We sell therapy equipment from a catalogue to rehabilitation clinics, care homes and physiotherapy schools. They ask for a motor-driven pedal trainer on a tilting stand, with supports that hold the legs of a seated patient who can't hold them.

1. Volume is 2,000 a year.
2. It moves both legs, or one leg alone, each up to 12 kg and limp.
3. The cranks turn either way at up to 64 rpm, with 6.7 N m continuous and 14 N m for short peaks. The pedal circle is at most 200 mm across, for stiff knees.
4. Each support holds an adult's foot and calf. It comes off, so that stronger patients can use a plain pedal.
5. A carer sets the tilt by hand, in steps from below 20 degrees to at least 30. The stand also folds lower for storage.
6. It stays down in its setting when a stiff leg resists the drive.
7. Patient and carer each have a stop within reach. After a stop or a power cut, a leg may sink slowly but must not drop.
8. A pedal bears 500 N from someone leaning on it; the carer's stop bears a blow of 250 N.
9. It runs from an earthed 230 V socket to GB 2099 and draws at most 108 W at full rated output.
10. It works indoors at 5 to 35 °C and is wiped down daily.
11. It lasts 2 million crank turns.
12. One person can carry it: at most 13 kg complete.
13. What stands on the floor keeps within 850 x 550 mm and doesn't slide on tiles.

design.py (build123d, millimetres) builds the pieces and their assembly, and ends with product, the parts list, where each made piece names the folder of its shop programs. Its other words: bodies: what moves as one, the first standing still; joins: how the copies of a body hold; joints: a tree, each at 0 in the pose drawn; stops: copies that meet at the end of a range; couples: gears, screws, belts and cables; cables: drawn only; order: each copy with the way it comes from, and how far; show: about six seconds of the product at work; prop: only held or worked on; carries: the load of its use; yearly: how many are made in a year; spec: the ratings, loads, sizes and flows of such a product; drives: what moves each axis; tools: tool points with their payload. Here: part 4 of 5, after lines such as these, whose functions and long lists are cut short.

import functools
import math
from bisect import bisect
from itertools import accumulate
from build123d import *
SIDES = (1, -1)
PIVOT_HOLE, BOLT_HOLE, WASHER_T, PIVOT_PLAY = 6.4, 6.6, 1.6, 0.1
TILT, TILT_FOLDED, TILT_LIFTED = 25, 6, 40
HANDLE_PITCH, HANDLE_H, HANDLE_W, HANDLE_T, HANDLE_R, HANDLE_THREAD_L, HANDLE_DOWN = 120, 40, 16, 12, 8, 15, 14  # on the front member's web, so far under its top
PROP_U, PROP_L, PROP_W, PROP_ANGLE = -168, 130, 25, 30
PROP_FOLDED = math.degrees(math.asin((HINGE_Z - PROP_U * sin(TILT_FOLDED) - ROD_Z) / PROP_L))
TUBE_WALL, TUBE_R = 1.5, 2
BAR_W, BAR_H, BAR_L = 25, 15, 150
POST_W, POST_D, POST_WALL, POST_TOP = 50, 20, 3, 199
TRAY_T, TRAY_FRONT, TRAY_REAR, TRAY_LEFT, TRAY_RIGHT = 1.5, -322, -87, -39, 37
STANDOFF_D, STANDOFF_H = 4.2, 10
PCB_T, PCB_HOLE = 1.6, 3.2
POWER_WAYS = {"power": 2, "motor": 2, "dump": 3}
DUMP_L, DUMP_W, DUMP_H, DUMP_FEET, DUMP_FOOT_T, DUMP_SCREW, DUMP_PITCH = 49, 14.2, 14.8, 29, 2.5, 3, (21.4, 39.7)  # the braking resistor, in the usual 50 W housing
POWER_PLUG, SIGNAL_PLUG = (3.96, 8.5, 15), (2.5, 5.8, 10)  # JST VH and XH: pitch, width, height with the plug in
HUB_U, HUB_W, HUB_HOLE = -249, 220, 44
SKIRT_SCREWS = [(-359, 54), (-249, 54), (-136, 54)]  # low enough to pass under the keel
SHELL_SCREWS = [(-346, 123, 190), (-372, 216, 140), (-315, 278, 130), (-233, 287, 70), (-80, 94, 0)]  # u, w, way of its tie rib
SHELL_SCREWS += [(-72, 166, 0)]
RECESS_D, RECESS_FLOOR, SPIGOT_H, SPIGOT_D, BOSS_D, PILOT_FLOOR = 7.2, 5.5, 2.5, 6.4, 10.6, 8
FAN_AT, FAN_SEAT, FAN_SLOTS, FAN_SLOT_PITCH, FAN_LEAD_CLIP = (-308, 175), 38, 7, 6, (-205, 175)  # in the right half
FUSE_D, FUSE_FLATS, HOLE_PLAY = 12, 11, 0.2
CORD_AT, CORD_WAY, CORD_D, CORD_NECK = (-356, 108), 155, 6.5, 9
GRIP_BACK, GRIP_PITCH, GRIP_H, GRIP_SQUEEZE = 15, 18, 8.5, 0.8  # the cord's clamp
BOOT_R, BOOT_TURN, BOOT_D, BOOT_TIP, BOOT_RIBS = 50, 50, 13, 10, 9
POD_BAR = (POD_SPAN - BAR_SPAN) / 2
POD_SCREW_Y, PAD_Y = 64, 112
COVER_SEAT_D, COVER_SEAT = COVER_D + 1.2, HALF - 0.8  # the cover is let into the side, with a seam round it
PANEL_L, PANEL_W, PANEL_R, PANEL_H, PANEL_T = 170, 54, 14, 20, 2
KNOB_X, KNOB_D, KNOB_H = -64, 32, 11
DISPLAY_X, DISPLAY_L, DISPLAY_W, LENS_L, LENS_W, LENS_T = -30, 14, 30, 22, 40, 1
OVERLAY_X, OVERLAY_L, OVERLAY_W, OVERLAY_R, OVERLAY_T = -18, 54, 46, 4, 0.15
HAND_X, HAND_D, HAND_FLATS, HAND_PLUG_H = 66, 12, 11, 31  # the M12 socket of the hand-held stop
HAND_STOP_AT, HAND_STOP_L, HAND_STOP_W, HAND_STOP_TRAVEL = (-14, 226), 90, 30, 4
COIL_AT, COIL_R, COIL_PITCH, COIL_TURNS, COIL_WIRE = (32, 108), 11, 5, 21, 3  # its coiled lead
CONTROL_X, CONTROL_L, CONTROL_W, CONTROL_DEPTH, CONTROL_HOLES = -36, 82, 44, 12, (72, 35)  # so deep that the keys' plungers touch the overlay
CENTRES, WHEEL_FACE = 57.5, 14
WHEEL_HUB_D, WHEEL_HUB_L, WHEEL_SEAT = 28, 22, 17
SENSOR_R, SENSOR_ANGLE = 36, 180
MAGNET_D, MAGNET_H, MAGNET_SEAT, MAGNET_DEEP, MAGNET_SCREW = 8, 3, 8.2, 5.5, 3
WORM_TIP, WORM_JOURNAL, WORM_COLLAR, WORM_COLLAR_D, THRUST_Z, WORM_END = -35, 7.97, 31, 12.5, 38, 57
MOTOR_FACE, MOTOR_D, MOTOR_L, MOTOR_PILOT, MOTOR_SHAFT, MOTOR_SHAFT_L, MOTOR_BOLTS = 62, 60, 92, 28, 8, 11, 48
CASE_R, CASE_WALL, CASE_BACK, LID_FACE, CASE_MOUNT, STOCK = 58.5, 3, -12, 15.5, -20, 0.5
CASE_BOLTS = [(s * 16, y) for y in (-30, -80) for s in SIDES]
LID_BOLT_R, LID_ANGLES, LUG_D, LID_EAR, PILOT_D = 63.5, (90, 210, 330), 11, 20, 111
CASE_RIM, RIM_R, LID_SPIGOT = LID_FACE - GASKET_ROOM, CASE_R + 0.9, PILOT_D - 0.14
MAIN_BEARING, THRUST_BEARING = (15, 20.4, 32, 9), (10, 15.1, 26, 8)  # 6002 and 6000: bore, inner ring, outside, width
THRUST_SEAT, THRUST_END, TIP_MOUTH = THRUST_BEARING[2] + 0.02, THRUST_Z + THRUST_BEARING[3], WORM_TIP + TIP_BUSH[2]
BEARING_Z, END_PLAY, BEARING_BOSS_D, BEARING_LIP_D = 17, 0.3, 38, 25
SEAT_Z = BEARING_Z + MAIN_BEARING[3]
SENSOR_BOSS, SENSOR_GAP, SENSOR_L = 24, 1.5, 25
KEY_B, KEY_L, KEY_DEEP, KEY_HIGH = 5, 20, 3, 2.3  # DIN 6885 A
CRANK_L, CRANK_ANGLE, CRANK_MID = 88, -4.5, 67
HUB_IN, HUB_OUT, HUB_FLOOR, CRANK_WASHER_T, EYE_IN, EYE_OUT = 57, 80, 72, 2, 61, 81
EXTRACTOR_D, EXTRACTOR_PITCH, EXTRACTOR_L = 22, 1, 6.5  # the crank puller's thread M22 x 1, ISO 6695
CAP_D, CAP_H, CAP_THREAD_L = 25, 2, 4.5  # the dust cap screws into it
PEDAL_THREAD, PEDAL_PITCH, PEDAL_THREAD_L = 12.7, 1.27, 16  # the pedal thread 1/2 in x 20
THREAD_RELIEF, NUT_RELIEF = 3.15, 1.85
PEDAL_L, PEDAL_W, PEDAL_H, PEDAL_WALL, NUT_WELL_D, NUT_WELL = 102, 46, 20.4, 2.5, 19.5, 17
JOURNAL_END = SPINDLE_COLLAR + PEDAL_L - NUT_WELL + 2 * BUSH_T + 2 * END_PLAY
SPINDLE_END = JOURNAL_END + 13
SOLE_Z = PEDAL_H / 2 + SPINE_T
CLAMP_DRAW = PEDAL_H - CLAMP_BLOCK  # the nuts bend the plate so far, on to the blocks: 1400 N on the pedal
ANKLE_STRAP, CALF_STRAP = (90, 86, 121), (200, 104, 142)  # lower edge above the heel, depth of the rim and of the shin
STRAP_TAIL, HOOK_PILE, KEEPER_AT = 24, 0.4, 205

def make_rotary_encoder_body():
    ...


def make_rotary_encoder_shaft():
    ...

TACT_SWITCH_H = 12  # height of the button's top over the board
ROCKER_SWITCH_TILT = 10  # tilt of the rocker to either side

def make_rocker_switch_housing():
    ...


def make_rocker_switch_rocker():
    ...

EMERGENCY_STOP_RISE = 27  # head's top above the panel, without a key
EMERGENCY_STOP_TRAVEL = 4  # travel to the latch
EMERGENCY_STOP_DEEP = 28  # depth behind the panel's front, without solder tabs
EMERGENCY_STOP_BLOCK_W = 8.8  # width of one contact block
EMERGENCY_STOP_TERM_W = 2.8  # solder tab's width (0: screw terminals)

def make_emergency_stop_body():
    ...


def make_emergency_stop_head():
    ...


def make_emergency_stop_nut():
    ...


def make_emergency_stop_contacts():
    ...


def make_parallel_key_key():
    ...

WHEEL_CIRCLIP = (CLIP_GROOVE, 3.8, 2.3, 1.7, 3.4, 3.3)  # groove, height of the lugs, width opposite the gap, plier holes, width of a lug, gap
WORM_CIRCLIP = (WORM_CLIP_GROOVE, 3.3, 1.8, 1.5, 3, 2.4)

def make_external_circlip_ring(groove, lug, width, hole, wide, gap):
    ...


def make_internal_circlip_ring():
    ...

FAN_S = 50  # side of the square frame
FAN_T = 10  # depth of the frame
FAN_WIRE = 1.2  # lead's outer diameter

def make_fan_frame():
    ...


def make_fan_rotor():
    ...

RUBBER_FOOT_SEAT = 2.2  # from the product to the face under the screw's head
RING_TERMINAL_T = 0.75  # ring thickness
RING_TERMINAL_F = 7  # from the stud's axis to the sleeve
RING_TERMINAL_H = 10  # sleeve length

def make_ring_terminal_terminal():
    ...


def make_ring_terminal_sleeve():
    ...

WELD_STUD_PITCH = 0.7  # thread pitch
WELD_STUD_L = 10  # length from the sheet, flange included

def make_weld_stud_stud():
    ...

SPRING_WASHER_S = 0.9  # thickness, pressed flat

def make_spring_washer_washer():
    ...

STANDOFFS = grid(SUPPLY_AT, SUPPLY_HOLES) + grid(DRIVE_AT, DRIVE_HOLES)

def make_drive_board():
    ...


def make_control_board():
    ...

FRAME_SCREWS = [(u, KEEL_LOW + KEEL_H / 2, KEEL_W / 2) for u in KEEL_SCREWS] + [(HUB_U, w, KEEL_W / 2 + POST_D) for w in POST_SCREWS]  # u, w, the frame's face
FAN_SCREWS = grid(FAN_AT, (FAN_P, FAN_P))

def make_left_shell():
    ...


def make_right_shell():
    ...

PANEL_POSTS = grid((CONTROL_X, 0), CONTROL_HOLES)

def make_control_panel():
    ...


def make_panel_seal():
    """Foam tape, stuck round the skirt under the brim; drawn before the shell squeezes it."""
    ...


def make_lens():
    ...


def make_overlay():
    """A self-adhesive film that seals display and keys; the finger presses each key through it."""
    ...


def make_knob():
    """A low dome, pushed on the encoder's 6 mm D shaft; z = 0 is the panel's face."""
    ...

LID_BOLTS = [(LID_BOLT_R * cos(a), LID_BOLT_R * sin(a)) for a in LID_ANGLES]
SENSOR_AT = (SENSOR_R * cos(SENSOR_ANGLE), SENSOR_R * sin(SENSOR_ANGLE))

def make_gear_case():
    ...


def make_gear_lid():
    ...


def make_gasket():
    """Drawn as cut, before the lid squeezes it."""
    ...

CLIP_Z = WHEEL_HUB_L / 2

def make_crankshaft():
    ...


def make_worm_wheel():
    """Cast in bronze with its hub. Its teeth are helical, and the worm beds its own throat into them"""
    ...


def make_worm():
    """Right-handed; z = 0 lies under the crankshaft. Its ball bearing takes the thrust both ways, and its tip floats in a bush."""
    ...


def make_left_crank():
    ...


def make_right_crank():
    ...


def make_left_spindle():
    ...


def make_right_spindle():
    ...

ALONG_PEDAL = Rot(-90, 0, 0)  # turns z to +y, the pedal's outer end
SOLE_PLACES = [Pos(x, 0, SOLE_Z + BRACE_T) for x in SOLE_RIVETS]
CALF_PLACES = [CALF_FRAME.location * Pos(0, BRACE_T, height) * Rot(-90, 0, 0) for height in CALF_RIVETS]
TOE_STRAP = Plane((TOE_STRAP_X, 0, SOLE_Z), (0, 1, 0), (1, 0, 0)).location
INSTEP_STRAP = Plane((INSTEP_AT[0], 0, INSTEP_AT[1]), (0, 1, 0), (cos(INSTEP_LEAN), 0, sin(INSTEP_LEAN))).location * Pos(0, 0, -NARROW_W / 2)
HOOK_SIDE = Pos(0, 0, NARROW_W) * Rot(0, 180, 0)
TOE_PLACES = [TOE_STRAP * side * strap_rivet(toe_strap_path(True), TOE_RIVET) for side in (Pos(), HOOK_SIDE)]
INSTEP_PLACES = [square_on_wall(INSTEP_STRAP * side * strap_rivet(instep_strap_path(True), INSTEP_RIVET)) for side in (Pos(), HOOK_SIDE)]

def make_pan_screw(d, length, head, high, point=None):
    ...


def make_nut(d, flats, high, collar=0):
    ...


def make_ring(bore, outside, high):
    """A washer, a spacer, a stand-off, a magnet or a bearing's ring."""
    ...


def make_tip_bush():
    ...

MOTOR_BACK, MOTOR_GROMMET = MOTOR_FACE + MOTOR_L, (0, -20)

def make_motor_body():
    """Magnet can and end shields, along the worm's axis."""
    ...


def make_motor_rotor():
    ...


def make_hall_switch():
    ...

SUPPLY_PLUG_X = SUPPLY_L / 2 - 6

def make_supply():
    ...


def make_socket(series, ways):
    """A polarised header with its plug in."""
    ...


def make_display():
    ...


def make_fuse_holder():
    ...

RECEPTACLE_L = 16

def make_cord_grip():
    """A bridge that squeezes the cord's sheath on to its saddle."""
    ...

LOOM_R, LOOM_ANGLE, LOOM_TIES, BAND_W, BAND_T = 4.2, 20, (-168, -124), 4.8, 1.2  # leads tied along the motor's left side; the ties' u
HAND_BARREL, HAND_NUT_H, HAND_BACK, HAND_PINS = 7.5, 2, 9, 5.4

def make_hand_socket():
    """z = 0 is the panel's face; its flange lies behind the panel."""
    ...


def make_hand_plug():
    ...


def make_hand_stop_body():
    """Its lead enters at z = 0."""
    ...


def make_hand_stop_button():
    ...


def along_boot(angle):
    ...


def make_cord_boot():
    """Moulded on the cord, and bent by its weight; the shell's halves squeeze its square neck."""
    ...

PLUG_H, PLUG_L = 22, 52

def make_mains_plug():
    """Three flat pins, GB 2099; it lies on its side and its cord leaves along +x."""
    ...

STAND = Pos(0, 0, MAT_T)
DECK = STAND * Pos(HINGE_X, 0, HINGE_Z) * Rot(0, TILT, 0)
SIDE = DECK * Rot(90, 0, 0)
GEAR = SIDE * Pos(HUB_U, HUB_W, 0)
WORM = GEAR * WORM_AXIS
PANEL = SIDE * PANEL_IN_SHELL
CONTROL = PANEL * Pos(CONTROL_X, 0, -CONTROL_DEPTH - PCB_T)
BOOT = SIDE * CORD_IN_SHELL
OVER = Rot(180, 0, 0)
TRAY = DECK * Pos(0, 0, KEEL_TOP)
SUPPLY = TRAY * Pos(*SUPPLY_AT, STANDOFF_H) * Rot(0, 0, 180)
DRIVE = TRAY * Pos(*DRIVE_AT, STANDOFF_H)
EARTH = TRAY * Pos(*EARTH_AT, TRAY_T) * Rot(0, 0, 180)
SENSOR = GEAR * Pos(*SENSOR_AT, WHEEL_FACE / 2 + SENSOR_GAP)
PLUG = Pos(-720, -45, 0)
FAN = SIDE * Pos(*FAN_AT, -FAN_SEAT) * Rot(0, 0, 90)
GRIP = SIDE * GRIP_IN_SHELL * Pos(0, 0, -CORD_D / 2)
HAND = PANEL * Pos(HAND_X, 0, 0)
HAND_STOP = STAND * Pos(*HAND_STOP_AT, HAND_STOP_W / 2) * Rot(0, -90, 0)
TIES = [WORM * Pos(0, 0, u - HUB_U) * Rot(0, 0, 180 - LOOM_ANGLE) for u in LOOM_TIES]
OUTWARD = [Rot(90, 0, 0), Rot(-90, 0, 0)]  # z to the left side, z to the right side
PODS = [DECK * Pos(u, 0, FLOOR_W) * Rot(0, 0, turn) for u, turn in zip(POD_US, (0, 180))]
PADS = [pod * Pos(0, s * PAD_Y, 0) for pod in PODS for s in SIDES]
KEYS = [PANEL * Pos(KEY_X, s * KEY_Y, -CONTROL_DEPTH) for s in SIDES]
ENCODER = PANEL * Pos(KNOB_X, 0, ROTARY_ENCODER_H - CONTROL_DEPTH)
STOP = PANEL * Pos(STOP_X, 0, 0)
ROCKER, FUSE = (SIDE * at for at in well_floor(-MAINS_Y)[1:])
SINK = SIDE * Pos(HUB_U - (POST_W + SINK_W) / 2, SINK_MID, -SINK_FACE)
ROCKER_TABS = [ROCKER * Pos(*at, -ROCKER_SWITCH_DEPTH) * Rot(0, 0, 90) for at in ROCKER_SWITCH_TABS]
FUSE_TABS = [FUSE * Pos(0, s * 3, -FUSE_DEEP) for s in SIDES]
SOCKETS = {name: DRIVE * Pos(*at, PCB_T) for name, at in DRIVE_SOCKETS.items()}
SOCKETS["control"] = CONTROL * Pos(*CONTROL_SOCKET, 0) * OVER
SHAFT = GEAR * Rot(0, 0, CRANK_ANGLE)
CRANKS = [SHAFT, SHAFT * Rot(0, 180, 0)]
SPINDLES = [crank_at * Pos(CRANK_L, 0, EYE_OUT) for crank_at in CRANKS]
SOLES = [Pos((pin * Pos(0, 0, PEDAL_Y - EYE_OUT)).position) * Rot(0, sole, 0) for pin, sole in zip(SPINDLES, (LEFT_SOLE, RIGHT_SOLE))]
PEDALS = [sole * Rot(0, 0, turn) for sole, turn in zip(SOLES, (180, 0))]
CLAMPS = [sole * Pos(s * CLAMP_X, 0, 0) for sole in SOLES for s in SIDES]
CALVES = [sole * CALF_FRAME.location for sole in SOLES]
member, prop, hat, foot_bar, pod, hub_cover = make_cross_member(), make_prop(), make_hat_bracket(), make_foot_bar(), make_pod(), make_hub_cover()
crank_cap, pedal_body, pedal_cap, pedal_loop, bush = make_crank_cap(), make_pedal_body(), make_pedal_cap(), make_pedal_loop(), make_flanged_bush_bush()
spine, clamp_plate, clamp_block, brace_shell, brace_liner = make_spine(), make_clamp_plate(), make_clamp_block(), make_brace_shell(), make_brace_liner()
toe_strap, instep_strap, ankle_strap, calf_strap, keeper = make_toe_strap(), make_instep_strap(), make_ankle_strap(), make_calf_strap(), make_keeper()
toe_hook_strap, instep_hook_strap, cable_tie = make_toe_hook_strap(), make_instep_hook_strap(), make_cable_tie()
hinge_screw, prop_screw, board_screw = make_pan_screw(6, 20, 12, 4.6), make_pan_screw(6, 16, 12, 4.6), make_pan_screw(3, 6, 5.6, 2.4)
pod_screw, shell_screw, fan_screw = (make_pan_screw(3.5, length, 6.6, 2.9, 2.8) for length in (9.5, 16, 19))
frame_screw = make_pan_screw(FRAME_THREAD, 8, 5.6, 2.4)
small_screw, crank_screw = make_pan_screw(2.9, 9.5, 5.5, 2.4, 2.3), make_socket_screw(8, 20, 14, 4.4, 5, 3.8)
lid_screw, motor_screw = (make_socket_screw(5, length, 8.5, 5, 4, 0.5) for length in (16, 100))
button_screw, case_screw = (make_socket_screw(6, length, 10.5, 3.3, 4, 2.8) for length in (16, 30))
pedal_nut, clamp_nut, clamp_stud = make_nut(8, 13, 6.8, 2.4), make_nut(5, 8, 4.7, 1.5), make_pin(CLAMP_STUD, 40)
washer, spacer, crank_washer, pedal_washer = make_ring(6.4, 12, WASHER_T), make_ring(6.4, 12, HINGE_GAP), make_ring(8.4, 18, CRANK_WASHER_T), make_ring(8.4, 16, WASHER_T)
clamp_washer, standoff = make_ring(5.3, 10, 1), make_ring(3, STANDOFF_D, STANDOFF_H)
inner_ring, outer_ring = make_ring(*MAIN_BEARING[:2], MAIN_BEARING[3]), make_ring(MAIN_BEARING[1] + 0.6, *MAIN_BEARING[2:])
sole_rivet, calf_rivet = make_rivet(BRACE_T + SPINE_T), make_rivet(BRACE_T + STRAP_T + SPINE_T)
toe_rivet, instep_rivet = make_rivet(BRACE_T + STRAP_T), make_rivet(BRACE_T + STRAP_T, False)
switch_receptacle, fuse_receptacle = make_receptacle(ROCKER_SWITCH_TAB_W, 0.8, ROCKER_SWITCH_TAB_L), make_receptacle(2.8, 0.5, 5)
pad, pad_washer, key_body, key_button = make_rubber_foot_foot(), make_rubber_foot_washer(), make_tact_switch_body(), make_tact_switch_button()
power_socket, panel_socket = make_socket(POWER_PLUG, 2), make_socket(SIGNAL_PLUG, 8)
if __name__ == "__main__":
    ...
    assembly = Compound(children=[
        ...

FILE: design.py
        *[TRAY * Pos(*at, STANDOFF_H + PCB_T) * board_screw for at in STANDOFFS],  # Board screw
        SUPPLY * make_supply(),  # Power supply-1
        DRIVE * make_drive_board(),  # Drive board-1
        *[SOCKETS[name] * power_socket for name in ("power", "motor")],  # Power socket
        *[SOCKETS[name] * panel_socket for name in ("panel", "control")],  # Panel socket
        SOCKETS["sensor"] * make_socket(SIGNAL_PLUG, 3),  # Sensor socket-1
        SOCKETS["stop"] * make_socket(SIGNAL_PLUG, 4),  # Stop socket-1
        SOCKETS["fan"] * make_socket(SIGNAL_PLUG, 2),  # Fan socket-1
        SOCKETS["dump"] * make_socket(POWER_PLUG, POWER_WAYS["dump"]),  # Resistor socket-1
        EARTH * Pos(0, 0, -TRAY_T) * make_weld_stud_stud(),  # Earth stud-1
        EARTH * make_ring(4.3, 9, 0.8),  # Earth washer-1
        EARTH * Pos(0, 0, 0.8) * make_ring_terminal_terminal(),  # Earth terminal-1
        EARTH * Pos(0, 0, 0.8) * make_ring_terminal_sleeve(),  # Earth terminal sleeve-1
        EARTH * Pos(0, 0, 0.8 + RING_TERMINAL_T) * make_spring_washer_washer(),  # Earth lock washer-1
        EARTH * Pos(0, 0, 0.8 + RING_TERMINAL_T + SPRING_WASHER_S) * make_nut(4, 7, 3.2),  # Earth nut-1
        GEAR * make_gear_case(),  # Gear case-1
        GEAR * Pos(0, 0, CASE_RIM) * make_gasket(),  # Gasket-1
        GEAR * make_gear_lid(),  # Gear lid-1
        *[GEAR * Pos(*at, LID_EAR) * lid_screw for at in LID_BOLTS],  # Lid screw
        *[GEAR * Pos(*at, CASE_MOUNT - POST_D) * OVER * case_screw for at in CASE_BOLTS],  # Case screw

        *[GEAR * Pos(0, 0, z) * outer_ring for z in (BEARING_Z, -SEAT_Z)],  # Main bearing outer
        *[SHAFT * Pos(0, 0, z) * inner_ring for z in (BEARING_Z, -SEAT_Z)],  # Main bearing inner
        WORM * Pos(0, 0, WORM_TIP) * make_tip_bush(),  # Tip bush-1
        WORM * Pos(0, 0, THRUST_Z) * make_ring(THRUST_BEARING[1] + 0.6, *THRUST_BEARING[2:]),  # Worm bearing outer-1
        WORM * Pos(0, 0, THRUST_Z) * make_ring(*THRUST_BEARING[:2], THRUST_BEARING[3]),  # Worm bearing inner-1
        WORM * Pos(0, 0, THRUST_END) * make_external_circlip_ring(*WORM_CIRCLIP),  # Worm circlip-1
        WORM * Pos(0, 0, THRUST_END) * make_internal_circlip_ring(),  # Case circlip-1
        WORM * make_worm(),  # Worm-1
        WORM * make_motor_body(),  # Motor body-1
        WORM * make_motor_rotor(),  # Motor rotor-1
        *[WORM * Pos(s * MOTOR_BOLTS / 2, 0, MOTOR_BACK) * motor_screw for s in SIDES],  # Motor screw
        SENSOR * make_hall_switch(),  # Hall switch-1
        GEAR * Pos(*SENSOR_AT, SENSOR_BOSS) * make_nut(8, 13, 4),  # Hall switch nut-1
        SHAFT * make_crankshaft(),  # Crankshaft-1
        SHAFT * Pos(WHEEL_SEAT / 2 - KEY_DEEP, 0, 0) * Rot(0, 90, 0) * make_parallel_key_key(),  # Key-1
        SHAFT * make_worm_wheel(),  # Worm wheel-1
        SHAFT * Pos(SENSOR_R, 0, WHEEL_FACE / 2 - MAGNET_DEEP) * make_ring(MAGNET_SCREW + HOLE_PLAY, MAGNET_D, MAGNET_H),  # Magnet-1
        SHAFT * Pos(SENSOR_R, 0, WHEEL_FACE / 2 - MAGNET_DEEP + MAGNET_H) * make_pan_screw(MAGNET_SCREW, 8, 5.6, 2.4),  # Magnet screw-1
        SHAFT * Pos(0, 0, CLIP_Z) * make_external_circlip_ring(*WHEEL_CIRCLIP),  # Circlip-1
        SIDE * make_left_shell(),  # Left shell-1
        SIDE * make_right_shell(),  # Right shell-1
        *[SIDE * Pos(*row[:2], RECESS_FLOOR) * shell_screw for row in SHELL_SCREWS + SKIRT_SCREWS],  # Shell screw
        *[DECK * Pos(u, seat + RECESS_FLOOR - SPIGOT_H, w) * OUTWARD[1] * frame_screw for u, w, seat in FRAME_SCREWS[:2]],  # Keel screw
        *[DECK * Pos(u, seat + RECESS_FLOOR - SPIGOT_H, w) * OUTWARD[1] * frame_screw for u, w, seat in FRAME_SCREWS[2:]],  # Post screw
        FAN * make_fan_frame(),  # Fan frame-1
        FAN * make_fan_rotor(),  # Fan rotor-1
        *[SIDE * Pos(*at, FAN_T - FAN_SEAT) * fan_screw for at in FAN_SCREWS],  # Fan screw
        GRIP * make_cord_grip(),  # Cord grip-1
        *[GRIP * Pos(0, s * GRIP_PITCH / 2, GRIP_H) * shell_screw for s in SIDES],  # Cord grip screw
        *[at * cable_tie for at in TIES],  # Cable tie
        *[GEAR * turn * Pos(0, 0, COVER_SEAT) * hub_cover for turn in (Rot(), OVER)],  # Hub cover
        *[at * pod for at in PODS],  # Pod
        *[at * Pos(POD_BAR, s * POD_SCREW_Y, BAR_H - TUBE_WALL) * OVER * pod_screw for at in PODS for s in SIDES],  # Pod screw
        *[at * pad for at in PADS],  # Foot pad
        *[at * pad_washer for at in PADS],  # Foot pad washer
        *[at * Pos(0, 0, -RUBBER_FOOT_SEAT) * OVER * small_screw for at in PADS],  # Pad screw
        BOOT * make_cord_boot(),  # Cord boot-1
        PLUG * make_mains_plug(),  # Mains plug-1
        PANEL * make_control_panel(),  # Control panel-1
        PANEL * make_panel_seal(),  # Panel seal-1
        PANEL * Pos(DISPLAY_X, 0, -LENS_T) * make_lens(),  # Lens-1
        PANEL * Pos(OVERLAY_X, 0, 0) * make_overlay(),  # Overlay-1
        CONTROL * make_control_board(),  # Control board-1
        *[PANEL * Pos(*at, -CONTROL_DEPTH - PCB_T) * OVER * small_screw for at in PANEL_POSTS],  # Panel screw
        PANEL * Pos(DISPLAY_X, 0, -CONTROL_DEPTH) * make_display(),  # Display-1
        ENCODER * make_rotary_encoder_body(),  # Encoder body-1
        ENCODER * make_rotary_encoder_shaft(),  # Encoder shaft-1
        PANEL * Pos(KNOB_X, 0, 0) * make_knob(),  # Knob-1
        *[at * key_body for at in KEYS],  # Key switch body
        *[at * key_button for at in KEYS],  # Key switch button
        STOP * make_emergency_stop_body(),  # Stop button body-1
        STOP * make_emergency_stop_head(),  # Stop button head-1
        STOP * make_emergency_stop_nut(),  # Stop button nut-1
        STOP * make_emergency_stop_contacts(),  # Stop button contacts-1
        ROCKER * make_rocker_switch_housing(),  # Mains switch housing-1
        ROCKER * make_rocker_switch_rocker(),  # Mains switch rocker-1
        FUSE * make_fuse_holder(),  # Fuse holder-1
        *[at * switch_receptacle for at in ROCKER_TABS],  # Switch receptacle
        *[at * fuse_receptacle for at in FUSE_TABS],  # Fuse receptacle
        HAND * make_hand_socket(),  # Hand stop socket-1
        HAND * make_nut(HAND_D, 15, HAND_NUT_H),  # Hand stop socket nut-1
        HAND * make_hand_plug(),  # Hand stop plug-1
        HAND_STOP * make_hand_stop_body(),  # Hand stop body-1
        HAND_STOP * make_hand_stop_button(),  # Hand stop button-1
        CRANKS[0] * make_left_crank(),  # Left crank-1
        CRANKS[1] * make_right_crank(),  # Right crank-1
        *[at * Pos(0, 0, HUB_FLOOR) * crank_washer for at in CRANKS],  # Crank washer
        *[at * Pos(0, 0, HUB_FLOOR + CRANK_WASHER_T) * crank_screw for at in CRANKS],  # Crank screw
        *[at * Pos(0, 0, HUB_OUT) * crank_cap for at in CRANKS],  # Crank cap
        SPINDLES[0] * make_left_spindle(),  # Left spindle-1
        SPINDLES[1] * make_right_spindle(),  # Right spindle-1
        *[at * Pos(0, 0, JOURNAL_END) * pedal_washer for at in SPINDLES],  # Pedal washer
        *[at * Pos(0, 0, JOURNAL_END + WASHER_T) * pedal_nut for at in SPINDLES],  # Pedal nut
        *[at * pedal_body for at in PEDALS],  # Pedal body
        *[at * Pos(0, y, 0) * out * bush for at in PEDALS for y, out in zip((-PEDAL_L / 2, PEDAL_L / 2 - NUT_WELL), OUTWARD)],  # Pedal bush
        *[at * Pos(0, PEDAL_L / 2, 0) * ALONG_PEDAL * pedal_cap for at in PEDALS],  # Pedal cap
        *[at * pedal_loop for at in PEDALS],  # Pedal loop
        *[at * spine for at in SOLES],  # Spine
        *[at * clamp_plate for at in SOLES],  # Clamp plate
        *[at * Pos(0, 0, CLAMP_DRAW / 2) * clamp_block for at in CLAMPS],  # Clamp block
        *[at * Pos(0, 0, SOLE_Z) * OVER * clamp_stud for at in CLAMPS],  # Clamp stud
        *[at * Pos(0, 0, -SOLE_Z) * OVER * clamp_washer for at in CLAMPS],  # Clamp washer
        *[at * Pos(0, 0, -SOLE_Z - 1) * OVER * clamp_nut for at in CLAMPS],  # Clamp nut
        *[at * brace_shell for at in SOLES],  # Brace shell
        *[at * brace_liner for at in SOLES],  # Brace liner
        *[at * place * sole_rivet for at in SOLES for place in SOLE_PLACES],  # Sole rivet
        *[at * place * calf_rivet for at in SOLES for place in CALF_PLACES],  # Calf rivet
        *[at * TOE_STRAP * toe_strap for at in SOLES],  # Toe strap
        *[at * INSTEP_STRAP * instep_strap for at in SOLES],  # Instep strap
        *[at * TOE_STRAP * HOOK_SIDE * toe_hook_strap for at in SOLES],  # Toe hook strap
        *[at * INSTEP_STRAP * HOOK_SIDE * instep_hook_strap for at in SOLES],  # Instep hook strap
        *[at * place * toe_rivet for at in SOLES for place in TOE_PLACES],  # Toe rivet
        *[at * place * instep_rivet for at in SOLES for place in INSTEP_PLACES],  # Instep rivet
        *[at * Pos(0, 0, ANKLE_STRAP[0]) * ankle_strap for at in CALVES],  # Ankle strap
        *[at * Pos(0, 0, CALF_STRAP[0]) * calf_strap for at in CALVES],  # Calf strap
        *[at * Pos(0, 0, KEEPER_AT) * keeper for at in CALVES],  # Keeper
    ])


# ---------------------------------------------------------------- the product
def point(frame, *at):
    return [round(v, 3) for v in (frame * Pos(*at)).position]


def way(frame, *to):
    return [round(v, 5) for v in ((frame * Pos(*to)).position - frame.position).normalized()]


def copies(name, count=2):
    return [f"{name}-{k + 1}" for k in range(count)]


def put(names, frame, to, travel, **more):
    return {"put": [names] if isinstance(names, str) else names, "from": way(frame, *to), "travel": travel, **more}


def group(name, first, *steps):
    return {"group": name, "steps": [{"put": [first] if isinstance(first, str) else first}, *steps]}


def made(folder, material, finish, **more):
    return {"folder": folder, "material": material, "finish": finish, **more}


def unit(name, material, finish, grams, **more):
    return {"bought": name, "material": material, "finish": finish, "grams": grams, **more}


def thread(male, d, pitch, start, end):
    return {"male": male, "d": d, "pitch": pitch, "from": list(start), "to": list(end)}


X, Y, Z = (1, 0, 0), (0, 1, 0), (0, 0, 1)
NX, NY, NZ = (-1, 0, 0), (0, -1, 0), (0, 0, -1)
STEEL, BLACK, WHITE, GREEN = "mild steel S235", "black paint", "#f3eff6 plastic", "#1fa588 plastic"
WEBBING = ("fabric", "#f1edf3 fabric")
MOTOR = "brushed permanent-magnet DC motor 24 V 70 W, 3200 rpm, 60 x 92, shaft 8 with tang, with leads and 100 C thermal cut-out"
FAN_NAME = "axial fan 50 x 50 x 10, 24 V 1.5 W, 16 m3/h"
HAND_STOP_NAME = "hand-held emergency stop switch, latching, twist release, 1 NC, 24 V 1 A, on a coiled lead of 1.6 m"
HAND_SOCKET_NAME = "circular panel socket M12 x 1 with two flats, 2 pins, 60 V 2 A"
ENCODER_NAME = "rotary encoder 11 mm, 20 detents, 20 pulses, shaft 15, push switch"
KEY_NAME = "tactile switch 6 x 6 x 12, through-hole, 1.6 N"
STOP_NAME = "emergency stop button 16 mm, 30 mm head, twist release, 1 NC"
ROCKER_NAME = "rectangular rocker switch 21 x 15, cut-out 19.2 x 13, 1-pole, 6 A"
PAD_NAME, TERMINAL_NAME = "rubber foot 15 x 8, screw hole M3, 5 kg", "crimp ring terminal M4, red, 0.5-1.5 mm2"

PIECES = {
    "Mat": unit("anti-slip mesh mat 740 x 480 x 3, foamed PVC", "foam", "#8fb0dc rubber", 190),
    "Left base": made("left_base", STEEL, BLACK),
    "Right base": made("right_base", STEEL, BLACK),
    "Base tie": made("base_tie", STEEL, BLACK),
    "Left rail": made("left_rail", STEEL, BLACK),
    "Right rail": made("right_rail", STEEL, BLACK),
    "Cross member": made("cross_member", STEEL, BLACK),
    "Prop": made("prop", STEEL, BLACK),
    "Cross rod": made("cross_rod", STEEL, BLACK),
    "Hat bracket": made("hat_bracket", STEEL, BLACK),
    "Keel": made("keel", STEEL, BLACK),
    "Foot bar": made("foot_bar", STEEL, BLACK),
    "Post": made("post", STEEL, BLACK),
    "Resistor plate": made("resistor_plate", STEEL, BLACK),
    "Tray": made("tray", "galvanised steel DX51D", "zinc steel"),
    "Drive board": made("drive_board", "FR4", "green plastic"),
    "Control board": made("control_board", "FR4", "green plastic"),
    "Gear case": made("gear_case", "aluminium A380", "aluminium"),
    "Gear lid": made("gear_lid", "aluminium A380", "aluminium", threads=[thread(False, 8, 1, (*SENSOR_AT, SENSOR_BOSS), (*SENSOR_AT, LID_FACE))]),
    "Gasket": made("gasket", "rubber NBR", "black rubber"),
    "Worm": made("worm", "alloy steel 42CrMo4", "polished steel"),
    "Crankshaft": made("crankshaft", "alloy steel 42CrMo4", "blackened steel"),
    "Worm wheel": made("worm_wheel", "phosphor bronze", "bronze"),
    "Left shell": made("left_shell", "ABS V0", WHITE),
    "Right shell": made("right_shell", "ABS V0", WHITE),
    "Hub cover": made("hub_cover", "PP", GREEN),
    "Pod": made("pod", "ABS", WHITE),
    "Control panel": made("control_panel", "ABS V0", GREEN),
    "Lens": made("lens", "acrylic", "clear"),
    "Overlay": made("overlay", "PET", "clear"),
    "Knob": made("knob", "ABS", WHITE),
    # The left crank and its spindle have a left-hand thread, which is listed without its hand
    **{f"{side} crank": made(f"{side.lower()}_crank", "steel C45", BLACK, threads=[
        thread(False, PEDAL_THREAD, PEDAL_PITCH, (CRANK_L, 0, EYE_OUT), (CRANK_L, 0, EYE_IN)),
        thread(False, EXTRACTOR_D, EXTRACTOR_PITCH, (0, 0, HUB_OUT), (0, 0, HUB_OUT - EXTRACTOR_L))]) for side in ("Left", "Right")},
    "Crank cap": unit("bicycle crank dust cap M22 x 1, head 25", "PP", "black plastic", 1.4, threads=[thread(True, EXTRACTOR_D, EXTRACTOR_PITCH, (0, 0, -CAP_THREAD_L), (0, 0, 0))]),
    **{f"{side} spindle": made(f"{side.lower()}_spindle", "alloy steel 42CrMo4", "blackened steel", threads=[
        thread(True, PEDAL_THREAD, PEDAL_PITCH, (0, 0, -PEDAL_THREAD_L), (0, 0, -THREAD_RELIEF)), thread(True, 8, 1.25, (0, 0, SPINDLE_END), (0, 0, JOURNAL_END + NUT_RELIEF))]) for side in ("Left", "Right")},
    "Pedal body": made("pedal_body", "PP", "black plastic"),
    "Pedal cap": made("pedal_cap", "PP", "black plastic"),
    "Pedal loop": made("pedal_loop", "rubber EPDM", "black rubber"),
    "Spine": made("spine", "aluminium 5052-H32", "aluminium"),
    "Clamp plate": made("clamp_plate", "aluminium 5052-H32", "aluminium"),
    "Clamp block": made("clamp_block", "aluminium 6063-T6", "aluminium"),
    "Brace shell": made("brace_shell", "ABS", "#f0ece8 plastic"),
    "Brace liner": made("brace_liner", "foam", "white foam"),
    "Toe strap": made("toe_strap", *WEBBING),
    "Instep strap": made("instep_strap", *WEBBING),
    "Toe hook strap": made("toe_hook_strap", *WEBBING),
    "Instep hook strap": made("instep_hook_strap", *WEBBING),
    "Ankle strap": made("ankle_strap", *WEBBING),
    "Calf strap": made("calf_strap", *WEBBING),
    "Keeper": made("keeper", *WEBBING),
    # The ball bearings are greased and sealed on both sides (2RS); each is drawn as its two rings
    **{name: {"bought": size} for name, size in {
        "Hinge screw": "ISO7045 M6x20", "Prop screw": "ISO7045 M6x16", "Pivot washer": "ISO7089 M6", "Prop washer": "NYLON M6", "Pivot nut": "ISO7040 M6",
        "Deck bolt": "ISO4017 M6x16", "Deck nut": "ISO7040 M6", "Unit screw": "ISO7380 M6x16", "Handle screw": "ISO7380 M6x16", "Tray screw": "ISO7045 M3x6", "Stand-off": "STANDOFF M3x10",
        "Board screw": "ISO7045 M3x6", "Earth washer": "ISO7089 M4", "Earth nut": "ISO4032 M4", "Lid screw": "ISO4762 M5x16",
        "Case screw": "ISO7380 M6x30", "Main bearing outer": "BEARING 6002", "Main bearing inner": "BEARING 6002", "Worm bearing outer": "BEARING 6000",
        "Worm bearing inner": "BEARING 6000", "Resistor screw": "ISO7045 M3x6", "Motor screw": "ISO4762 M5x100", "Hall switch nut": "ISO4035 M8x1", "Magnet screw": "ISO7045 M3x8",
        "Shell screw": "TAPPING 3.5x16", "Keel screw": "ISO7045 M3x8", "Pod screw": "TAPPING 3.5x9.5", "Pad screw": "TAPPING 2.9x9.5", "Panel screw": "TAPPING 2.9x9.5",
        "Crank screw": "ISO7380 M8x20", "Pedal washer": "ISO7089 M8", "Pedal nut": "ISO7040 M8", "Clamp stud": "STUD M5x40", "Clamp washer": "ISO7089 M5",
        "Clamp nut": "ISO7040 M5", "Post screw": "ISO7045 M3x8", "Fan screw": "TAPPING 3.5x19", "Cord grip screw": "TAPPING 3.5x16"}.items()},
    "Sole rivet": unit("semi-tubular rivet 4 x 9, countersunk head 7, zinc steel", "mild steel", "zinc steel", 1, set=True),
    "Calf rivet": unit("semi-tubular rivet 4 x 11, countersunk head 7, zinc steel", "mild steel", "zinc steel", 1.2, set=True),
    "Toe rivet": unit("semi-tubular rivet 4 x 7, countersunk head 7, with washer, zinc steel", "mild steel", "zinc steel", 0.9, set=True),
    "Instep rivet": unit("semi-tubular rivet 4 x 7, flat head 8, with washer, white enamelled steel", "mild steel", "white paint", 1, set=True),
    "Tip bush": unit("sintered bronze bush 8 x 12 x 8", "sintered bronze", "bronze", 3.3),
    "Worm circlip": unit("shaft circlip DIN 471 10 x 1, groove 9.6 x 1.1", "spring steel", "blackened spring steel", 0.4, flexible=True),
    "Case circlip": unit("bore circlip DIN 472 26 x 1.2, groove 27.2 x 1.3", "spring steel", "blackened spring steel", 1.6, flexible=True),
    "Fan frame": unit(FAN_NAME, "PBT-GF30 V0", "black plastic", 12),
    "Fan rotor": unit(FAN_NAME, "PBT-GF30 V0", "black plastic", 8),
    "Cord grip": unit("cord grip, bridge clamp for a 6.5 mm cord, holes 18 apart, nylon", "pa66", "white plastic", 1.4),
    "Cable tie": unit("cable tie 250 x 4.8, heat-stabilised nylon", "pa66", "black plastic", 1.5, flexible=True),
    "Switch receptacle": unit("fully insulated locking push-on receptacle 4.8 x 0.8, with insulation crimp", "pa66", "red plastic", 0.7),
    "Fuse receptacle": unit("fully insulated locking push-on receptacle 2.8 x 0.5, with insulation crimp", "pa66", "red plastic", 0.5),
    "Hand stop socket": unit(HAND_SOCKET_NAME, "zinc", "nickel", 4, threads=[thread(True, HAND_D, 1, (0, 0, HAND_BARREL), (0, 0, -PANEL_T))]),
    "Hand stop socket nut": unit(HAND_SOCKET_NAME, "zinc", "nickel", 1, threads=[thread(False, HAND_D, 1, (0, 0, 0), (0, 0, HAND_NUT_H))]),
    "Hand stop plug": unit("circular cable plug with screwed ring M12 x 1, 2 contacts, 60 V 2 A", "zinc", "nickel", 10, threads=[thread(False, HAND_D, 1, (0, 0, HAND_NUT_H + 0.5), (0, 0, HAND_BARREL))]),
    "Hand stop body": unit(HAND_STOP_NAME, "ABS", "black plastic", 75),
    "Hand stop button": unit(HAND_STOP_NAME, "ABS", "red plastic", 5),
    "Handle": unit("bow handle 120 x 40, glass-filled nylon, two brass threads M6", "pa66", "black plastic", 50, threads=[
        thread(False, 6, 1, (0, s * HANDLE_PITCH / 2, 0), (0, s * HANDLE_PITCH / 2, HANDLE_THREAD_L)) for s in SIDES]),
    "Hinge spacer": unit("round spacer M6 x 5, bore 6.4, outside 12, nylon", "pa6", "black plastic", 0.46),
    "Weld nut": unit("round weld nut M6, 10 x 15, bare steel", "mild steel", BLACK, 6, threads=[thread(False, 6, 1, (0, 0, 0), (0, 0, BAR_H))]),
    "Post sleeve": unit("round spacer M6 x 20, bore 6.4, outside 10, bare steel", "mild steel", BLACK, 7),
    "Crank washer": unit("conical spring washer DIN 6796 M8, 8.4 x 18 x 2, drawn flat", "spring steel", "blackened spring steel", 3.1),
    "Magnet": unit("ring magnet 8 x 3.2 x 3, magnetised along, neodymium", "neodymium magnet", "nickel", 0.95),
    "Key": unit("parallel key DIN6885 A 5 x 5 x 20, steel C45", "steel C45", "bright steel", 3.7),
    "Circlip": unit("shaft circlip DIN 471 17 x 1, groove 16.2 x 1.1", "spring steel", "blackened spring steel", 0.833, flexible=True),
    "Pedal bush": unit("flanged plain bush 10 x 12 x 10, flange 18, plastic", "filled pa6 with solid lubricant", "dark grey plastic", 0.71),
    "Foot pad": unit(PAD_NAME, "rubber", "black rubber", 1.23),
    "Foot pad washer": unit(PAD_NAME, "zinc steel", "zinc steel", 0.37),
    "Motor body": unit(MOTOR, "steel", "black paint", 640),
    "Motor rotor": unit(MOTOR, "steel", "copper", 410),
    "Hall switch": unit("Hall switch M8 x 1, 25 long, 5 V, open collector", "brass", "nickel", 7, threads=[thread(True, 8, 1, (0, 0, 0.5), (0, 0, SENSOR_L - 2))]),
    "Power supply": unit("open frame power supply 230 V to 24 V, 5.9 A, 140 W without a fan, 200 W peak, 2 x 4 inch, medical grade", "FR4", "dark green plastic", 190),
    "Power socket": unit("JST VH 2-way socket with plug, 10 A", "pa66", "white plastic", 1),
    "Resistor socket": unit("JST VH 3-way socket with plug, 10 A", "pa66", "white plastic", 1.4),
    "Braking resistor": unit("aluminium-housed braking resistor 10 ohm 50 W, with leads and 150 C thermal cut-out", "aluminium", "aluminium", 32),
    "Panel seal": unit("self-adhesive sealing tape 6 x 2, closed-cell EPDM foam, 430 long", "foam", "black foam", 0.7),
    "Panel socket": unit("JST XH 8-way socket with plug, 3 A", "pa66", "white plastic", 1.2),
    "Stop socket": unit("JST XH 4-way socket with plug, 3 A", "pa66", "white plastic", 0.6),
    "Fan socket": unit("JST XH 2-way socket with plug, 3 A", "pa66", "white plastic", 0.4),
    "Sensor socket": unit("JST XH 3-way socket with plug, 3 A", "pa66", "white plastic", 0.5),
    "Earth stud": unit("weld stud M4 x 10, ISO 13918 PT, steel 4.8, copper plated", STEEL, "copper plated steel", 0.88, threads=[thread(True, 4, WELD_STUD_PITCH, (0, 0, 2), (0, 0, WELD_STUD_L))]),
    "Earth lock washer": unit("spring lock washer M4, DIN 127 B, 4.1 x 7.6 x 0.9", "zinc steel", "zinc steel", 0.186),
    "Earth terminal": unit(TERMINAL_NAME, "copper, tinned", "tin", 0.56),
    "Earth terminal sleeve": unit(TERMINAL_NAME, "pvc", "red plastic", 0.08),
    "Cord boot": unit("ribbed strain relief boot, moulded on a 6.5 mm cord", "TPE", "black rubber", 4),
    "Mains plug": unit("mains plug GB 2099, three pins, 10 A 250 V, on a cord 3 x 0.75 mm2", "pvc", "black plastic", 110),
    "Display": unit("LED display, four digits of 0.36 inch, red, surface mount", "epoxy", "black plastic", 4),
    "Encoder body": unit(ENCODER_NAME, "zinc steel", "zinc steel", 4.5),
    "Encoder shaft": unit(ENCODER_NAME, "aluminium", "aluminium", 1.05),
    "Key switch body": unit(KEY_NAME, "pa6", "black plastic", 0.25),
    "Key switch button": unit(KEY_NAME, "pom", "grey plastic", 0.13),
    "Stop button body": unit(STOP_NAME, "pa6", "black plastic", 5, threads=[thread(True, 16, 1, (0, 0, -9.5), (0, 0, -0.5))]),
    "Stop button head": unit(STOP_NAME, "pa6", "red plastic", 6),
    "Stop button nut": unit(STOP_NAME, "pa6", "grey plastic", 1.5, threads=[thread(False, 16, 1, (0, 0, -5.9), (0, 0, -2))]),
    "Stop button contacts": unit(STOP_NAME, "pa6", "grey plastic", 5),
    "Mains switch housing": unit(ROCKER_NAME, "pa66", "black plastic", 2.8),
    "Mains switch rocker": unit(ROCKER_NAME, "pa66", "black plastic", 0.9),
    "Fuse holder": unit("snap-in panel fuse holder, 12 mm hole with two flats, with fuse 5 x 20, T2 A 250 V", "pa66", "black plastic", 6),
}


def leg(k):
    """What rides on one pedal's spindle."""
    once = ("Pedal body", "Pedal cap", "Pedal loop", "Spine", "Clamp plate", "Brace shell", "Brace liner", "Toe strap", "Toe hook strap", "Instep strap", "Instep hook strap",
            "Ankle strap", "Calf strap", "Keeper")
    twice = ("Pedal bush", "Clamp block", "Clamp stud", "Clamp washer", "Clamp nut", "Sole rivet", "Calf rivet", "Toe rivet", "Instep rivet")
    return [f"{name}-{k}" for name in once] + [copy for name in twice for copy in pair(name, k)]


def pair(name, k):
    return [f"{name}-{2 * k - 1}", f"{name}-{2 * k}"]


ON_DECK = {
    "Left rail": 1, "Right rail": 1, "Cross member": 2, "Prop screw": 2, "Prop washer": 2, "Hat bracket": 2, "Deck bolt": 4, "Deck nut": 4, "Unit screw": 4, "Handle": 1, "Handle screw": 2, "Keel": 1,
    "Foot bar": 2, "Weld nut": 4, "Post": 1, "Post sleeve": 4, "Tray": 1, "Tray screw": 2, "Stand-off": 8, "Board screw": 8, "Power supply": 1, "Drive board": 1, "Power socket": 2,
    "Panel socket": 2, "Sensor socket": 1, "Earth stud": 1, "Earth washer": 1, "Earth terminal": 1, "Earth terminal sleeve": 1, "Earth lock washer": 1, "Earth nut": 1, "Gear case": 1, "Gasket": 1,
    "Gear lid": 1, "Lid screw": 3, "Case screw": 4, "Main bearing outer": 2, "Worm bearing outer": 1, "Motor body": 1, "Motor screw": 2, "Hall switch": 1, "Hall switch nut": 1,
    "Left shell": 1, "Right shell": 1, "Shell screw": 9, "Keel screw": 2, "Hub cover": 2, "Pod": 2, "Pod screw": 4, "Foot pad": 4, "Foot pad washer": 4, "Pad screw": 4,
    "Cord boot": 1, "Control panel": 1, "Lens": 1, "Control board": 1, "Panel screw": 4, "Display": 1, "Encoder body": 1, "Key switch body": 2, "Stop button body": 1,
    "Stop button nut": 1, "Stop button contacts": 1, "Mains switch housing": 1, "Fuse holder": 1, "Switch receptacle": 2, "Fuse receptacle": 2, "Tip bush": 1, "Case circlip": 1,
    "Stop socket": 1, "Fan socket": 1, "Post screw": 2, "Fan frame": 1, "Fan screw": 4, "Cord grip": 1, "Cord grip screw": 2, "Cable tie": 2, "Overlay": 1,
    "Hand stop socket": 1, "Hand stop socket nut": 1, "Hand stop plug": 1, "Resistor plate": 1, "Braking resistor": 1, "Resistor screw": 2, "Resistor socket": 1, "Panel seal": 1}
BODIES = {
    "base": ["Mat-1", "Left base-1", "Right base-1", "Base tie-1", "Mains plug-1", "Hand stop body-1"],
    "deck": [copy for name, count in ON_DECK.items() for copy in copies(name, count)] + pair("Pivot washer", 2) + pair("Pivot nut", 2),
    "props": [*copies("Prop"), "Cross rod-1"],
    "cranks": ["Crankshaft-1", "Key-1", "Worm wheel-1", "Magnet-1", "Magnet screw-1", "Circlip-1", "Left crank-1", "Right crank-1", "Left spindle-1", "Right spindle-1",
               *(copy for name in ("Main bearing inner", "Crank washer", "Crank screw", "Crank cap", "Pedal washer", "Pedal nut") for copy in copies(name))],
    "rotor": ["Motor rotor-1", "Worm-1", "Worm bearing inner-1", "Worm circlip-1"],
    "left pedal": leg(1),
    "right pedal": leg(2),
    "knob": ["Encoder shaft-1", "Knob-1"],
    "start key": ["Key switch button-1"],
    "reverse key": ["Key switch button-2"],
    "stop button": ["Stop button head-1"],
    "rocker": ["Mains switch rocker-1"],
    "hand stop": ["Hand stop button-1"],
    "fan": ["Fan rotor-1"],
}

# The stand and the frame are MIG welded; the earth stud is welded by capacitor discharge and masked from the powder.
# The post sleeves' ends are masked too: gear case, motor and cranks are earthed through these four bare faces. So are the braking resistor's seat and the frame's threads.
JOINS = [
    *([half, other, how] for half in ("Left base-1", "Right base-1") for other, how in (("Mat-1", "rests"), ("Base tie-1", "weld"))),
    ["Left base-1", "Right base-1", "weld"], ["Post-1", "Keel-1", "weld"], ["Resistor plate-1", "Post-1", "weld"],
    *([member, rail, "weld"] for member in copies("Cross member") for rail in ("Left rail-1", "Right rail-1")),
    *([prop, "Cross rod-1", "weld"] for prop in copies("Prop")),
    *([bar, "Keel-1", "weld"] for bar in copies("Foot bar")),
    *([nut, f"Foot bar-{k}", "weld"] for k in (1, 2) for nut in pair("Weld nut", k)),
    *([sleeve, "Post-1", "weld"] for sleeve in copies("Post sleeve", 4)),
    ["Earth stud-1", "Keel-1", "weld"], *([stud, "Tray-1", "press"] for stud in copies("Stand-off", 8)),
    *([socket, "Drive board-1", "solder"] for socket in (*copies("Power socket"), "Panel socket-1", "Sensor socket-1", "Stop socket-1", "Fan socket-1", "Resistor socket-1")),
    *([part, "Control board-1", "solder"] for part in ("Panel socket-2", "Display-1", "Encoder body-1", *copies("Key switch body"))),
    ["Main bearing outer-2", "Gear case-1", "press"], ["Tip bush-1", "Gear case-1", "press"], ["Case circlip-1", "Gear case-1", "snap"],
    *([ring, "Crankshaft-1", "press"] for ring in copies("Main bearing inner")),
    ["Worm bearing inner-1", "Worm-1", "press"], ["Left crank-1", "Crankshaft-1", "press"], ["Right crank-1", "Crankshaft-1", "press"],
    ["Hub cover-1", "Left shell-1", "snap"], ["Hub cover-2", "Right shell-1", "snap"],
    ["Cord boot-1", "Left shell-1", "clamp"], ["Cord boot-1", "Right shell-1", "clamp"],
    ["Lens-1", "Control panel-1", "glue"], ["Panel seal-1", "Control panel-1", "glue"],
    ["Knob-1", "Encoder shaft-1", "press"], ["Mains switch housing-1", "Right shell-1", "snap"], ["Fuse holder-1", "Right shell-1", "snap"],
    *([clip, host, "press"] for name, host in (("Switch receptacle", "Mains switch housing-1"), ("Fuse receptacle", "Fuse holder-1")) for clip in copies(name)),
    *([tie, "Motor body-1", "tie"] for tie in copies("Cable tie")), ["Overlay-1", "Control panel-1", "glue"], ["Hand stop body-1", "Mat-1", "rests"],
]
# Screws in the drive, in the tray and under the frame go in with thread locker; it also seals the two case screws that reach the grease.
JOINS += [[screw, host, "glue"] for host, screws in {
    "Crankshaft-1": copies("Crank screw"), "Left crank-1": ["Left spindle-1"], "Right crank-1": ["Right spindle-1"], "Worm wheel-1": ["Magnet screw-1"],
    "Gear case-1": copies("Case screw", 4) + copies("Lid screw", 3) + copies("Motor screw"), "Keel-1": copies("Tray screw")}.items() for screw in screws]
JOINS += [[f"Unit screw-{k}", f"Weld nut-{k}", "glue"] for k in range(1, 5)]
for k in (1, 2):
    JOINS += [[bush, f"Pedal body-{k}", "press"] for bush in pair("Pedal bush", k)] + [[f"Pedal cap-{k}", f"Pedal body-{k}", "snap"]]
    JOINS += [[stud, f"Spine-{k}", "press"] for stud in pair("Clamp stud", k)]
    JOINS += [[f"Brace liner-{k}", f"Brace shell-{k}", "glue"]]
    JOINS += [[f"Pedal loop-{k}", f"Pedal body-{k}", "snap"], [f"Keeper-{k}", f"Calf strap-{k}", "sew"]]

ACROSS = list(NY)
PROP_IN = TILT + PROP_ANGLE - TILT_FOLDED - PROP_FOLDED

JOINTS = [
    {"name": "tilt", "type": "hinge", "on": "base", "moves": "deck", "at": point(DECK, 0, 0, 0), "axis": list(Y), "range": [TILT_FOLDED - TILT, TILT_LIFTED - TILT],
     "after": {"prop": round(PROP_IN, 2)}, "holds_by": ["Cross rod-1", "Left base-1"]},
    {"name": "prop", "type": "hinge", "on": "deck", "moves": "props", "at": point(DECK, PROP_U, 0, 0), "axis": list(Y), "range": [-29, 48.3],
     "after": {"tilt": TILT_LIFTED - TILT}, "holds_by": ["Cross rod-1", "Left base-1"]},
    {"name": "crank", "type": "hinge", "on": "deck", "moves": "cranks", "at": point(GEAR, 0, 0, 0), "axis": ACROSS},
    {"name": "rotor", "type": "hinge", "on": "deck", "moves": "rotor", "at": point(WORM, 0, 0, 0), "axis": way(WORM, *Z)},
    # The pedals turn without end under the crank, while the legs keep the braces upright; an empty brace swings until it meets pod or stand
    {"name": "left pedal", "type": "hinge", "on": "cranks", "moves": "left pedal", "at": point(SOLES[0], 0, 0, 0), "axis": ACROSS, "holds_by": "load"},
    {"name": "right pedal", "type": "hinge", "on": "cranks", "moves": "right pedal", "at": point(SOLES[1], 0, 0, 0), "axis": ACROSS, "holds_by": "load"},
    {"name": "speed knob", "type": "hinge", "on": "deck", "moves": "knob", "at": point(ENCODER, 0, 0, 0), "axis": way(PANEL, *NZ)},
    *({"name": name, "type": "slide", "on": "deck", "moves": name, "at": point(at, 0, 0, TACT_SWITCH_H), "axis": way(PANEL, *NZ), "range": [0, 0.25]} for name, at in zip(("start key", "reverse key"), KEYS)),
    {"name": "stop button", "type": "slide", "on": "deck", "moves": "stop button", "at": point(STOP, 0, 0, EMERGENCY_STOP_RISE), "axis": way(PANEL, *NZ), "range": [0, EMERGENCY_STOP_TRAVEL]},
    {"name": "mains switch", "type": "hinge", "on": "deck", "moves": "rocker", "at": point(ROCKER, 0, 0, 1), "axis": way(ROCKER, *Y), "range": [0, 2 * ROCKER_SWITCH_TILT]},
    {"name": "hand stop", "type": "slide", "on": "base", "moves": "hand stop", "at": point(HAND_STOP, 0, 0, HAND_STOP_L), "axis": way(HAND_STOP, *NZ), "range": [0, HAND_STOP_TRAVEL]},
    {"name": "fan", "type": "hinge", "on": "deck", "moves": "fan", "at": point(FAN, 0, 0, FAN_T / 2), "axis": way(FAN, *Z)},
]


def wire(d, colour, *spots):
    """A lead inside the shell. Each spot: a frame, a point and a heading in it."""
    return {"d": d, "finish": f"{colour} plastic", "through": [["deck", point(frame, *at), way(frame, *to)] for frame, at, to in spots]}


STOP_TAB = lambda s: (STOP, ((EMERGENCY_STOP_BLOCK_W + EMERGENCY_STOP_TERM_W) / 2, s * 6.7, -EMERGENCY_STOP_DEEP - 4))
CRIMP = lambda tab: (tab, (0, 0, -RECEPTACLE_L))
HAND_PIN = lambda s: (HAND, (0, s * HAND_PINS / 2, -HAND_BACK))
TIED = lambda k, aside, along=0: (TIES[k], (MOTOR_D / 2 + LOOM_R - 0.4, aside, along), Z)
SUPPLY_PIN = lambda end, s: (SUPPLY, (end * SUPPLY_PLUG_X, s * POWER_PLUG[0], PCB_T + POWER_PLUG[2]))
POWER_PIN = lambda name, s: (SOCKETS[name], (s * POWER_PLUG[0] / 2, 0, POWER_PLUG[2]))
SIGNAL_PIN = lambda name, pitches=0: (SOCKETS[name], (pitches * SIGNAL_PLUG[0], 0, SIGNAL_PLUG[2]))
BRUSH = lambda s: (WORM, (MOTOR_GROMMET[0] + s * 1.5, MOTOR_GROMMET[1], MOTOR_BACK + 2))
SHEATH_END = -GRIP_BACK - 8
CORE = lambda x, y: (BOOT, (x, y, SHEATH_END), NZ)
COIL = [STAND * Pos(*COIL_AT, COIL_R + COIL_WIRE / 2) * Rot(0, 90 * k, 0) * Pos(0, COIL_PITCH * k / 4, -COIL_R) for k in range(4 * COIL_TURNS + 1)]

# Rails:
#   230 V, 0.9 A at most, all of it in the nose: the cord's sheath ends behind its clamp; live runs through the T2 A fuse and the mains switch to the supply,
#     by insulated receptacles; neutral to the supply; earth to its stud on the frame, in a loop, so that it is the last core to come taut.
#   24 V, 5.9 A (8.3 A for 10 s), from the supply to the drive board's J1 and its T5 A fuse; leads of 1 mm2.
#   5 V, 0.1 A, from the drive board's regulator to the control board and the Hall switch.
# Motor: 3.8 A rated, with its own thermal cut-out; two leads of 1 mm2 to the keyed plug on J2. A full bridge drives it and brakes it both ways,
#   two comparators limit it to 8 A, and a third lifts their 5 V enable to the 24 V that the high side's driver needs.
# Braking resistor: 10 ohm, two leads of 0.75 mm2 to J7. At 26 V the chopper puts up to 68 W into it; the motor can feed back 59 W at most.
#   On its plate it bears 35 W without end. Should its cut-out open, the controller reads the bus through the stop buttons' divider, and stops the drive at 27.5 V.
# Stop: the panel's button and the hand-held one are NC contacts in series on J5, and feed the run relay's coil. The relay drops when either opens, or when
#   power or the controller's pulses fail; it parts the motor from the bridge and shorts it through 0.47 ohm as a brake. The controller then waits for the start key.
# Hall switch: three-core lead to J4. Control board, with encoder, keys, display and buzzer: eight-core lead to J3. Fan: 0.06 A, two leads to J6.
CABLES = [
    {"d": CORD_D, "finish": "black rubber", "through": [
        ["base", point(PLUG, PLUG_L, 0, PLUG_H / 2), list(X)], ["base", [-622, -30, 8], [1, 0.3, 0]], ["base", [-574, -10, 24], [0.7, 0.15, 0.7]],
        ["base", [-535, 0, 79], [0.65, 0, 0.75]], ["base", [-490, 0, 127], [0.45, 0, 0.9]], ["base", [-474, 0, 183], [0.25, 0, 1]], ["base", [-451, 0, 240], [0.6, 0, 0.8]],
        ["base", [-405, 0, 274], [0.9, 0, 0.45]], ["base", [-364, 0, 288], [1, 0, 0.15]],
        *(["deck", point(BOOT * along_boot(a), 0, 0, 0), way(BOOT * along_boot(a), *NZ)] for a in (BOOT_TURN, BOOT_TURN / 2, 0)), ["deck", point(BOOT, 0, 0, SHEATH_END), way(BOOT, *NZ)]]},
    wire(2.2, "brown", CORE(1.2, -1.2), (SIDE, (-317, 108, -2), (0.3, 0.8, 0.2)), (SIDE, (-319, 152, 5), (0.3, 0.9, 0)), (SIDE, (-312, 168, -10), (-0.1, -0.2, -1.4)), (*CRIMP(FUSE_TABS[0]), Z)),
    wire(2.2, "brown", (*CRIMP(FUSE_TABS[1]), NZ), (ROCKER, (-9.7, 0, -49.7), X), (ROCKER, (0, 0, -40), Z), (*CRIMP(ROCKER_TABS[0]), Z)),
    wire(2.2, "brown", (*CRIMP(ROCKER_TABS[1]), NZ), (SIDE, (-334, 188, -6), (0.2, -0.3, 1.3)), (SIDE, (-330, 172, 7), (0.6, -1, 0.1)), (*SUPPLY_PIN(1, -1), NZ)),
    wire(2.2, "blue", CORE(-1.5, 0), (SIDE, (-310, 102, 7), (1, 0.6, 0.3)), (SIDE, (-292, 112, 13), (1, 0.1, 0.1)), (*SUPPLY_PIN(1, 1), NZ)),
    wire(2.2, "#9bbf1f", CORE(1.2, 1.2), (SIDE, (-319, 94, 16), (0.2, 0, 1)), (SIDE, (-329, 91, 30), (-1, -0.3, 0.1)), (SIDE, (-341, 83, 19), (-0.1, -0.3, -1)),
         (EARTH, (RING_TERMINAL_F + RING_TERMINAL_H, 0, 2.45), NX), (EARTH, (RING_TERMINAL_F + 2, 0, 2.45), NX)),
    *(wire(2.4, colour, (*SUPPLY_PIN(-1, -s), Z), (SIDE, (-179 + s, 116 + 2 * s, 18.5 - 2 * s), (1, 0, 0.7)), (*POWER_PIN("power", s), NZ)) for s, colour in zip(SIDES, ("red", "black"))),
    *(wire(2.4, colour, (*BRUSH(s), Z), (SIDE, (-81, 131, 1 - 1.5 * s), (0, -1, 0.1)), (SIDE, (-89 + s, 118 - s, 4 - 1.5 * s), (-1, -0.6, 0.2)), (*POWER_PIN("motor", s), NZ))
      for s, colour in zip(SIDES, ("red", "black"))),
    *(wire(2, "white", (SINK, (2 * s, -DUMP_L / 2, DUMP_H / 2), NY), (SIDE, (-293 + 2 * s, 79 + 1.2 * s, -34), (0.7, 0, -1)),
           *((SIDE, (HUB_U + end * POST_W / 2, 79 + 1.2 * s, -42.5), X) for end in (-1, 1)), (SIDE, (-160 + s, 119 + 3 * s, -40), (1, 0.3, 0.4)), (*POWER_PIN("dump", 2 * s), NZ)) for s in SIDES),
    wire(4.4, "grey", (*SIGNAL_PIN("control"), Z), (SIDE, (-188, 236, -24), (0.6, -1, 0)), (SIDE, (-176, 219, 0), (0, -0.3, 1)), (SIDE, (-190, 200, 31), (-0.3, -1, 0.5)),
         TIED(0, -1.5), TIED(0, -1.5, 18), (SIDE, (-132, 155, 37), (0.1, -1, 0)), (*SIGNAL_PIN("panel"), NZ)),
    wire(2.6, "black", (SENSOR, (0, 0, SENSOR_L), Z), (SIDE, (HUB_U - SENSOR_R + 2, HUB_W - 10, 42), (0.3, -1, 0)), (SIDE, (-240, 178, 40), (1, -0.2, 0)), (SIDE, (-192, 173, 36), (1, 0, -0.1)),
         TIED(0, 2.3), (SIDE, (-150, 154, 35), NY), (*SIGNAL_PIN("sensor"), NZ)),
    wire(1.4, "yellow", (*STOP_TAB(-1), (0, -1, -1)), (SIDE, (-140, 192, 27), (-0.2, -1, 0.5)), TIED(1, 1, -5), TIED(1, 1, 3), (SIDE, (-112, 158, 34), NY), (*SIGNAL_PIN("stop", -1.5), NZ)),
    wire(1.4, "yellow", (*STOP_TAB(1), X), (PANEL, (HAND_X - 8, 4, -26), (1, 0, 0.6)), (*HAND_PIN(1), Z)),
    wire(1.4, "yellow", (*HAND_PIN(-1), NZ), (SIDE, (-112, 198, 14), (-1, -0.2, 0.6)), (SIDE, (-135, 187, 28), (-0.3, -1, 0.4)), TIED(1, -1, -4), TIED(1, -1, 6), (SIDE, (-105, 158, 34), NY),
         (*SIGNAL_PIN("stop", 1.5), NZ)),
    *(wire(FAN_WIRE, colour, (FAN, (s * FAN_WIRE / 2, -FAN_S / 2, FAN_WIRE / 2), NY), *((SIDE, (u, FAN_LEAD_CLIP[1] + s * FAN_WIRE / 2, -42), X) for u in (HUB_U - POST_W / 2 + 1, FAN_LEAD_CLIP[0] + 3)),
           (SIDE, (-167 + s, 135, -36), (0.1, -1, 0.2)), (*SIGNAL_PIN("fan", s / 2), NZ)) for s, colour in zip(SIDES, ("black", "red"))),
    {"d": COIL_WIRE, "finish": "black rubber", "through": [
        ["deck", point(HAND, 0, 0, HAND_PLUG_H), way(HAND, *Z)], ["deck", point(HAND, 30, 6, HAND_PLUG_H + 14), way(HAND, 1, 0.4, -0.4)],
        ["base", [55, 54, 135], [-0.05, 0.2, -1]], ["base", [52, 90, 28], [-0.1, 0.6, -1]],
        *(["base", point(at, 0, 0, 0), way(at, -2 * math.pi * COIL_R, COIL_PITCH, 0)] for at in COIL),
        ["base", point(HAND_STOP, 0, 0, 0), way(HAND_STOP, *Z)]]},
]
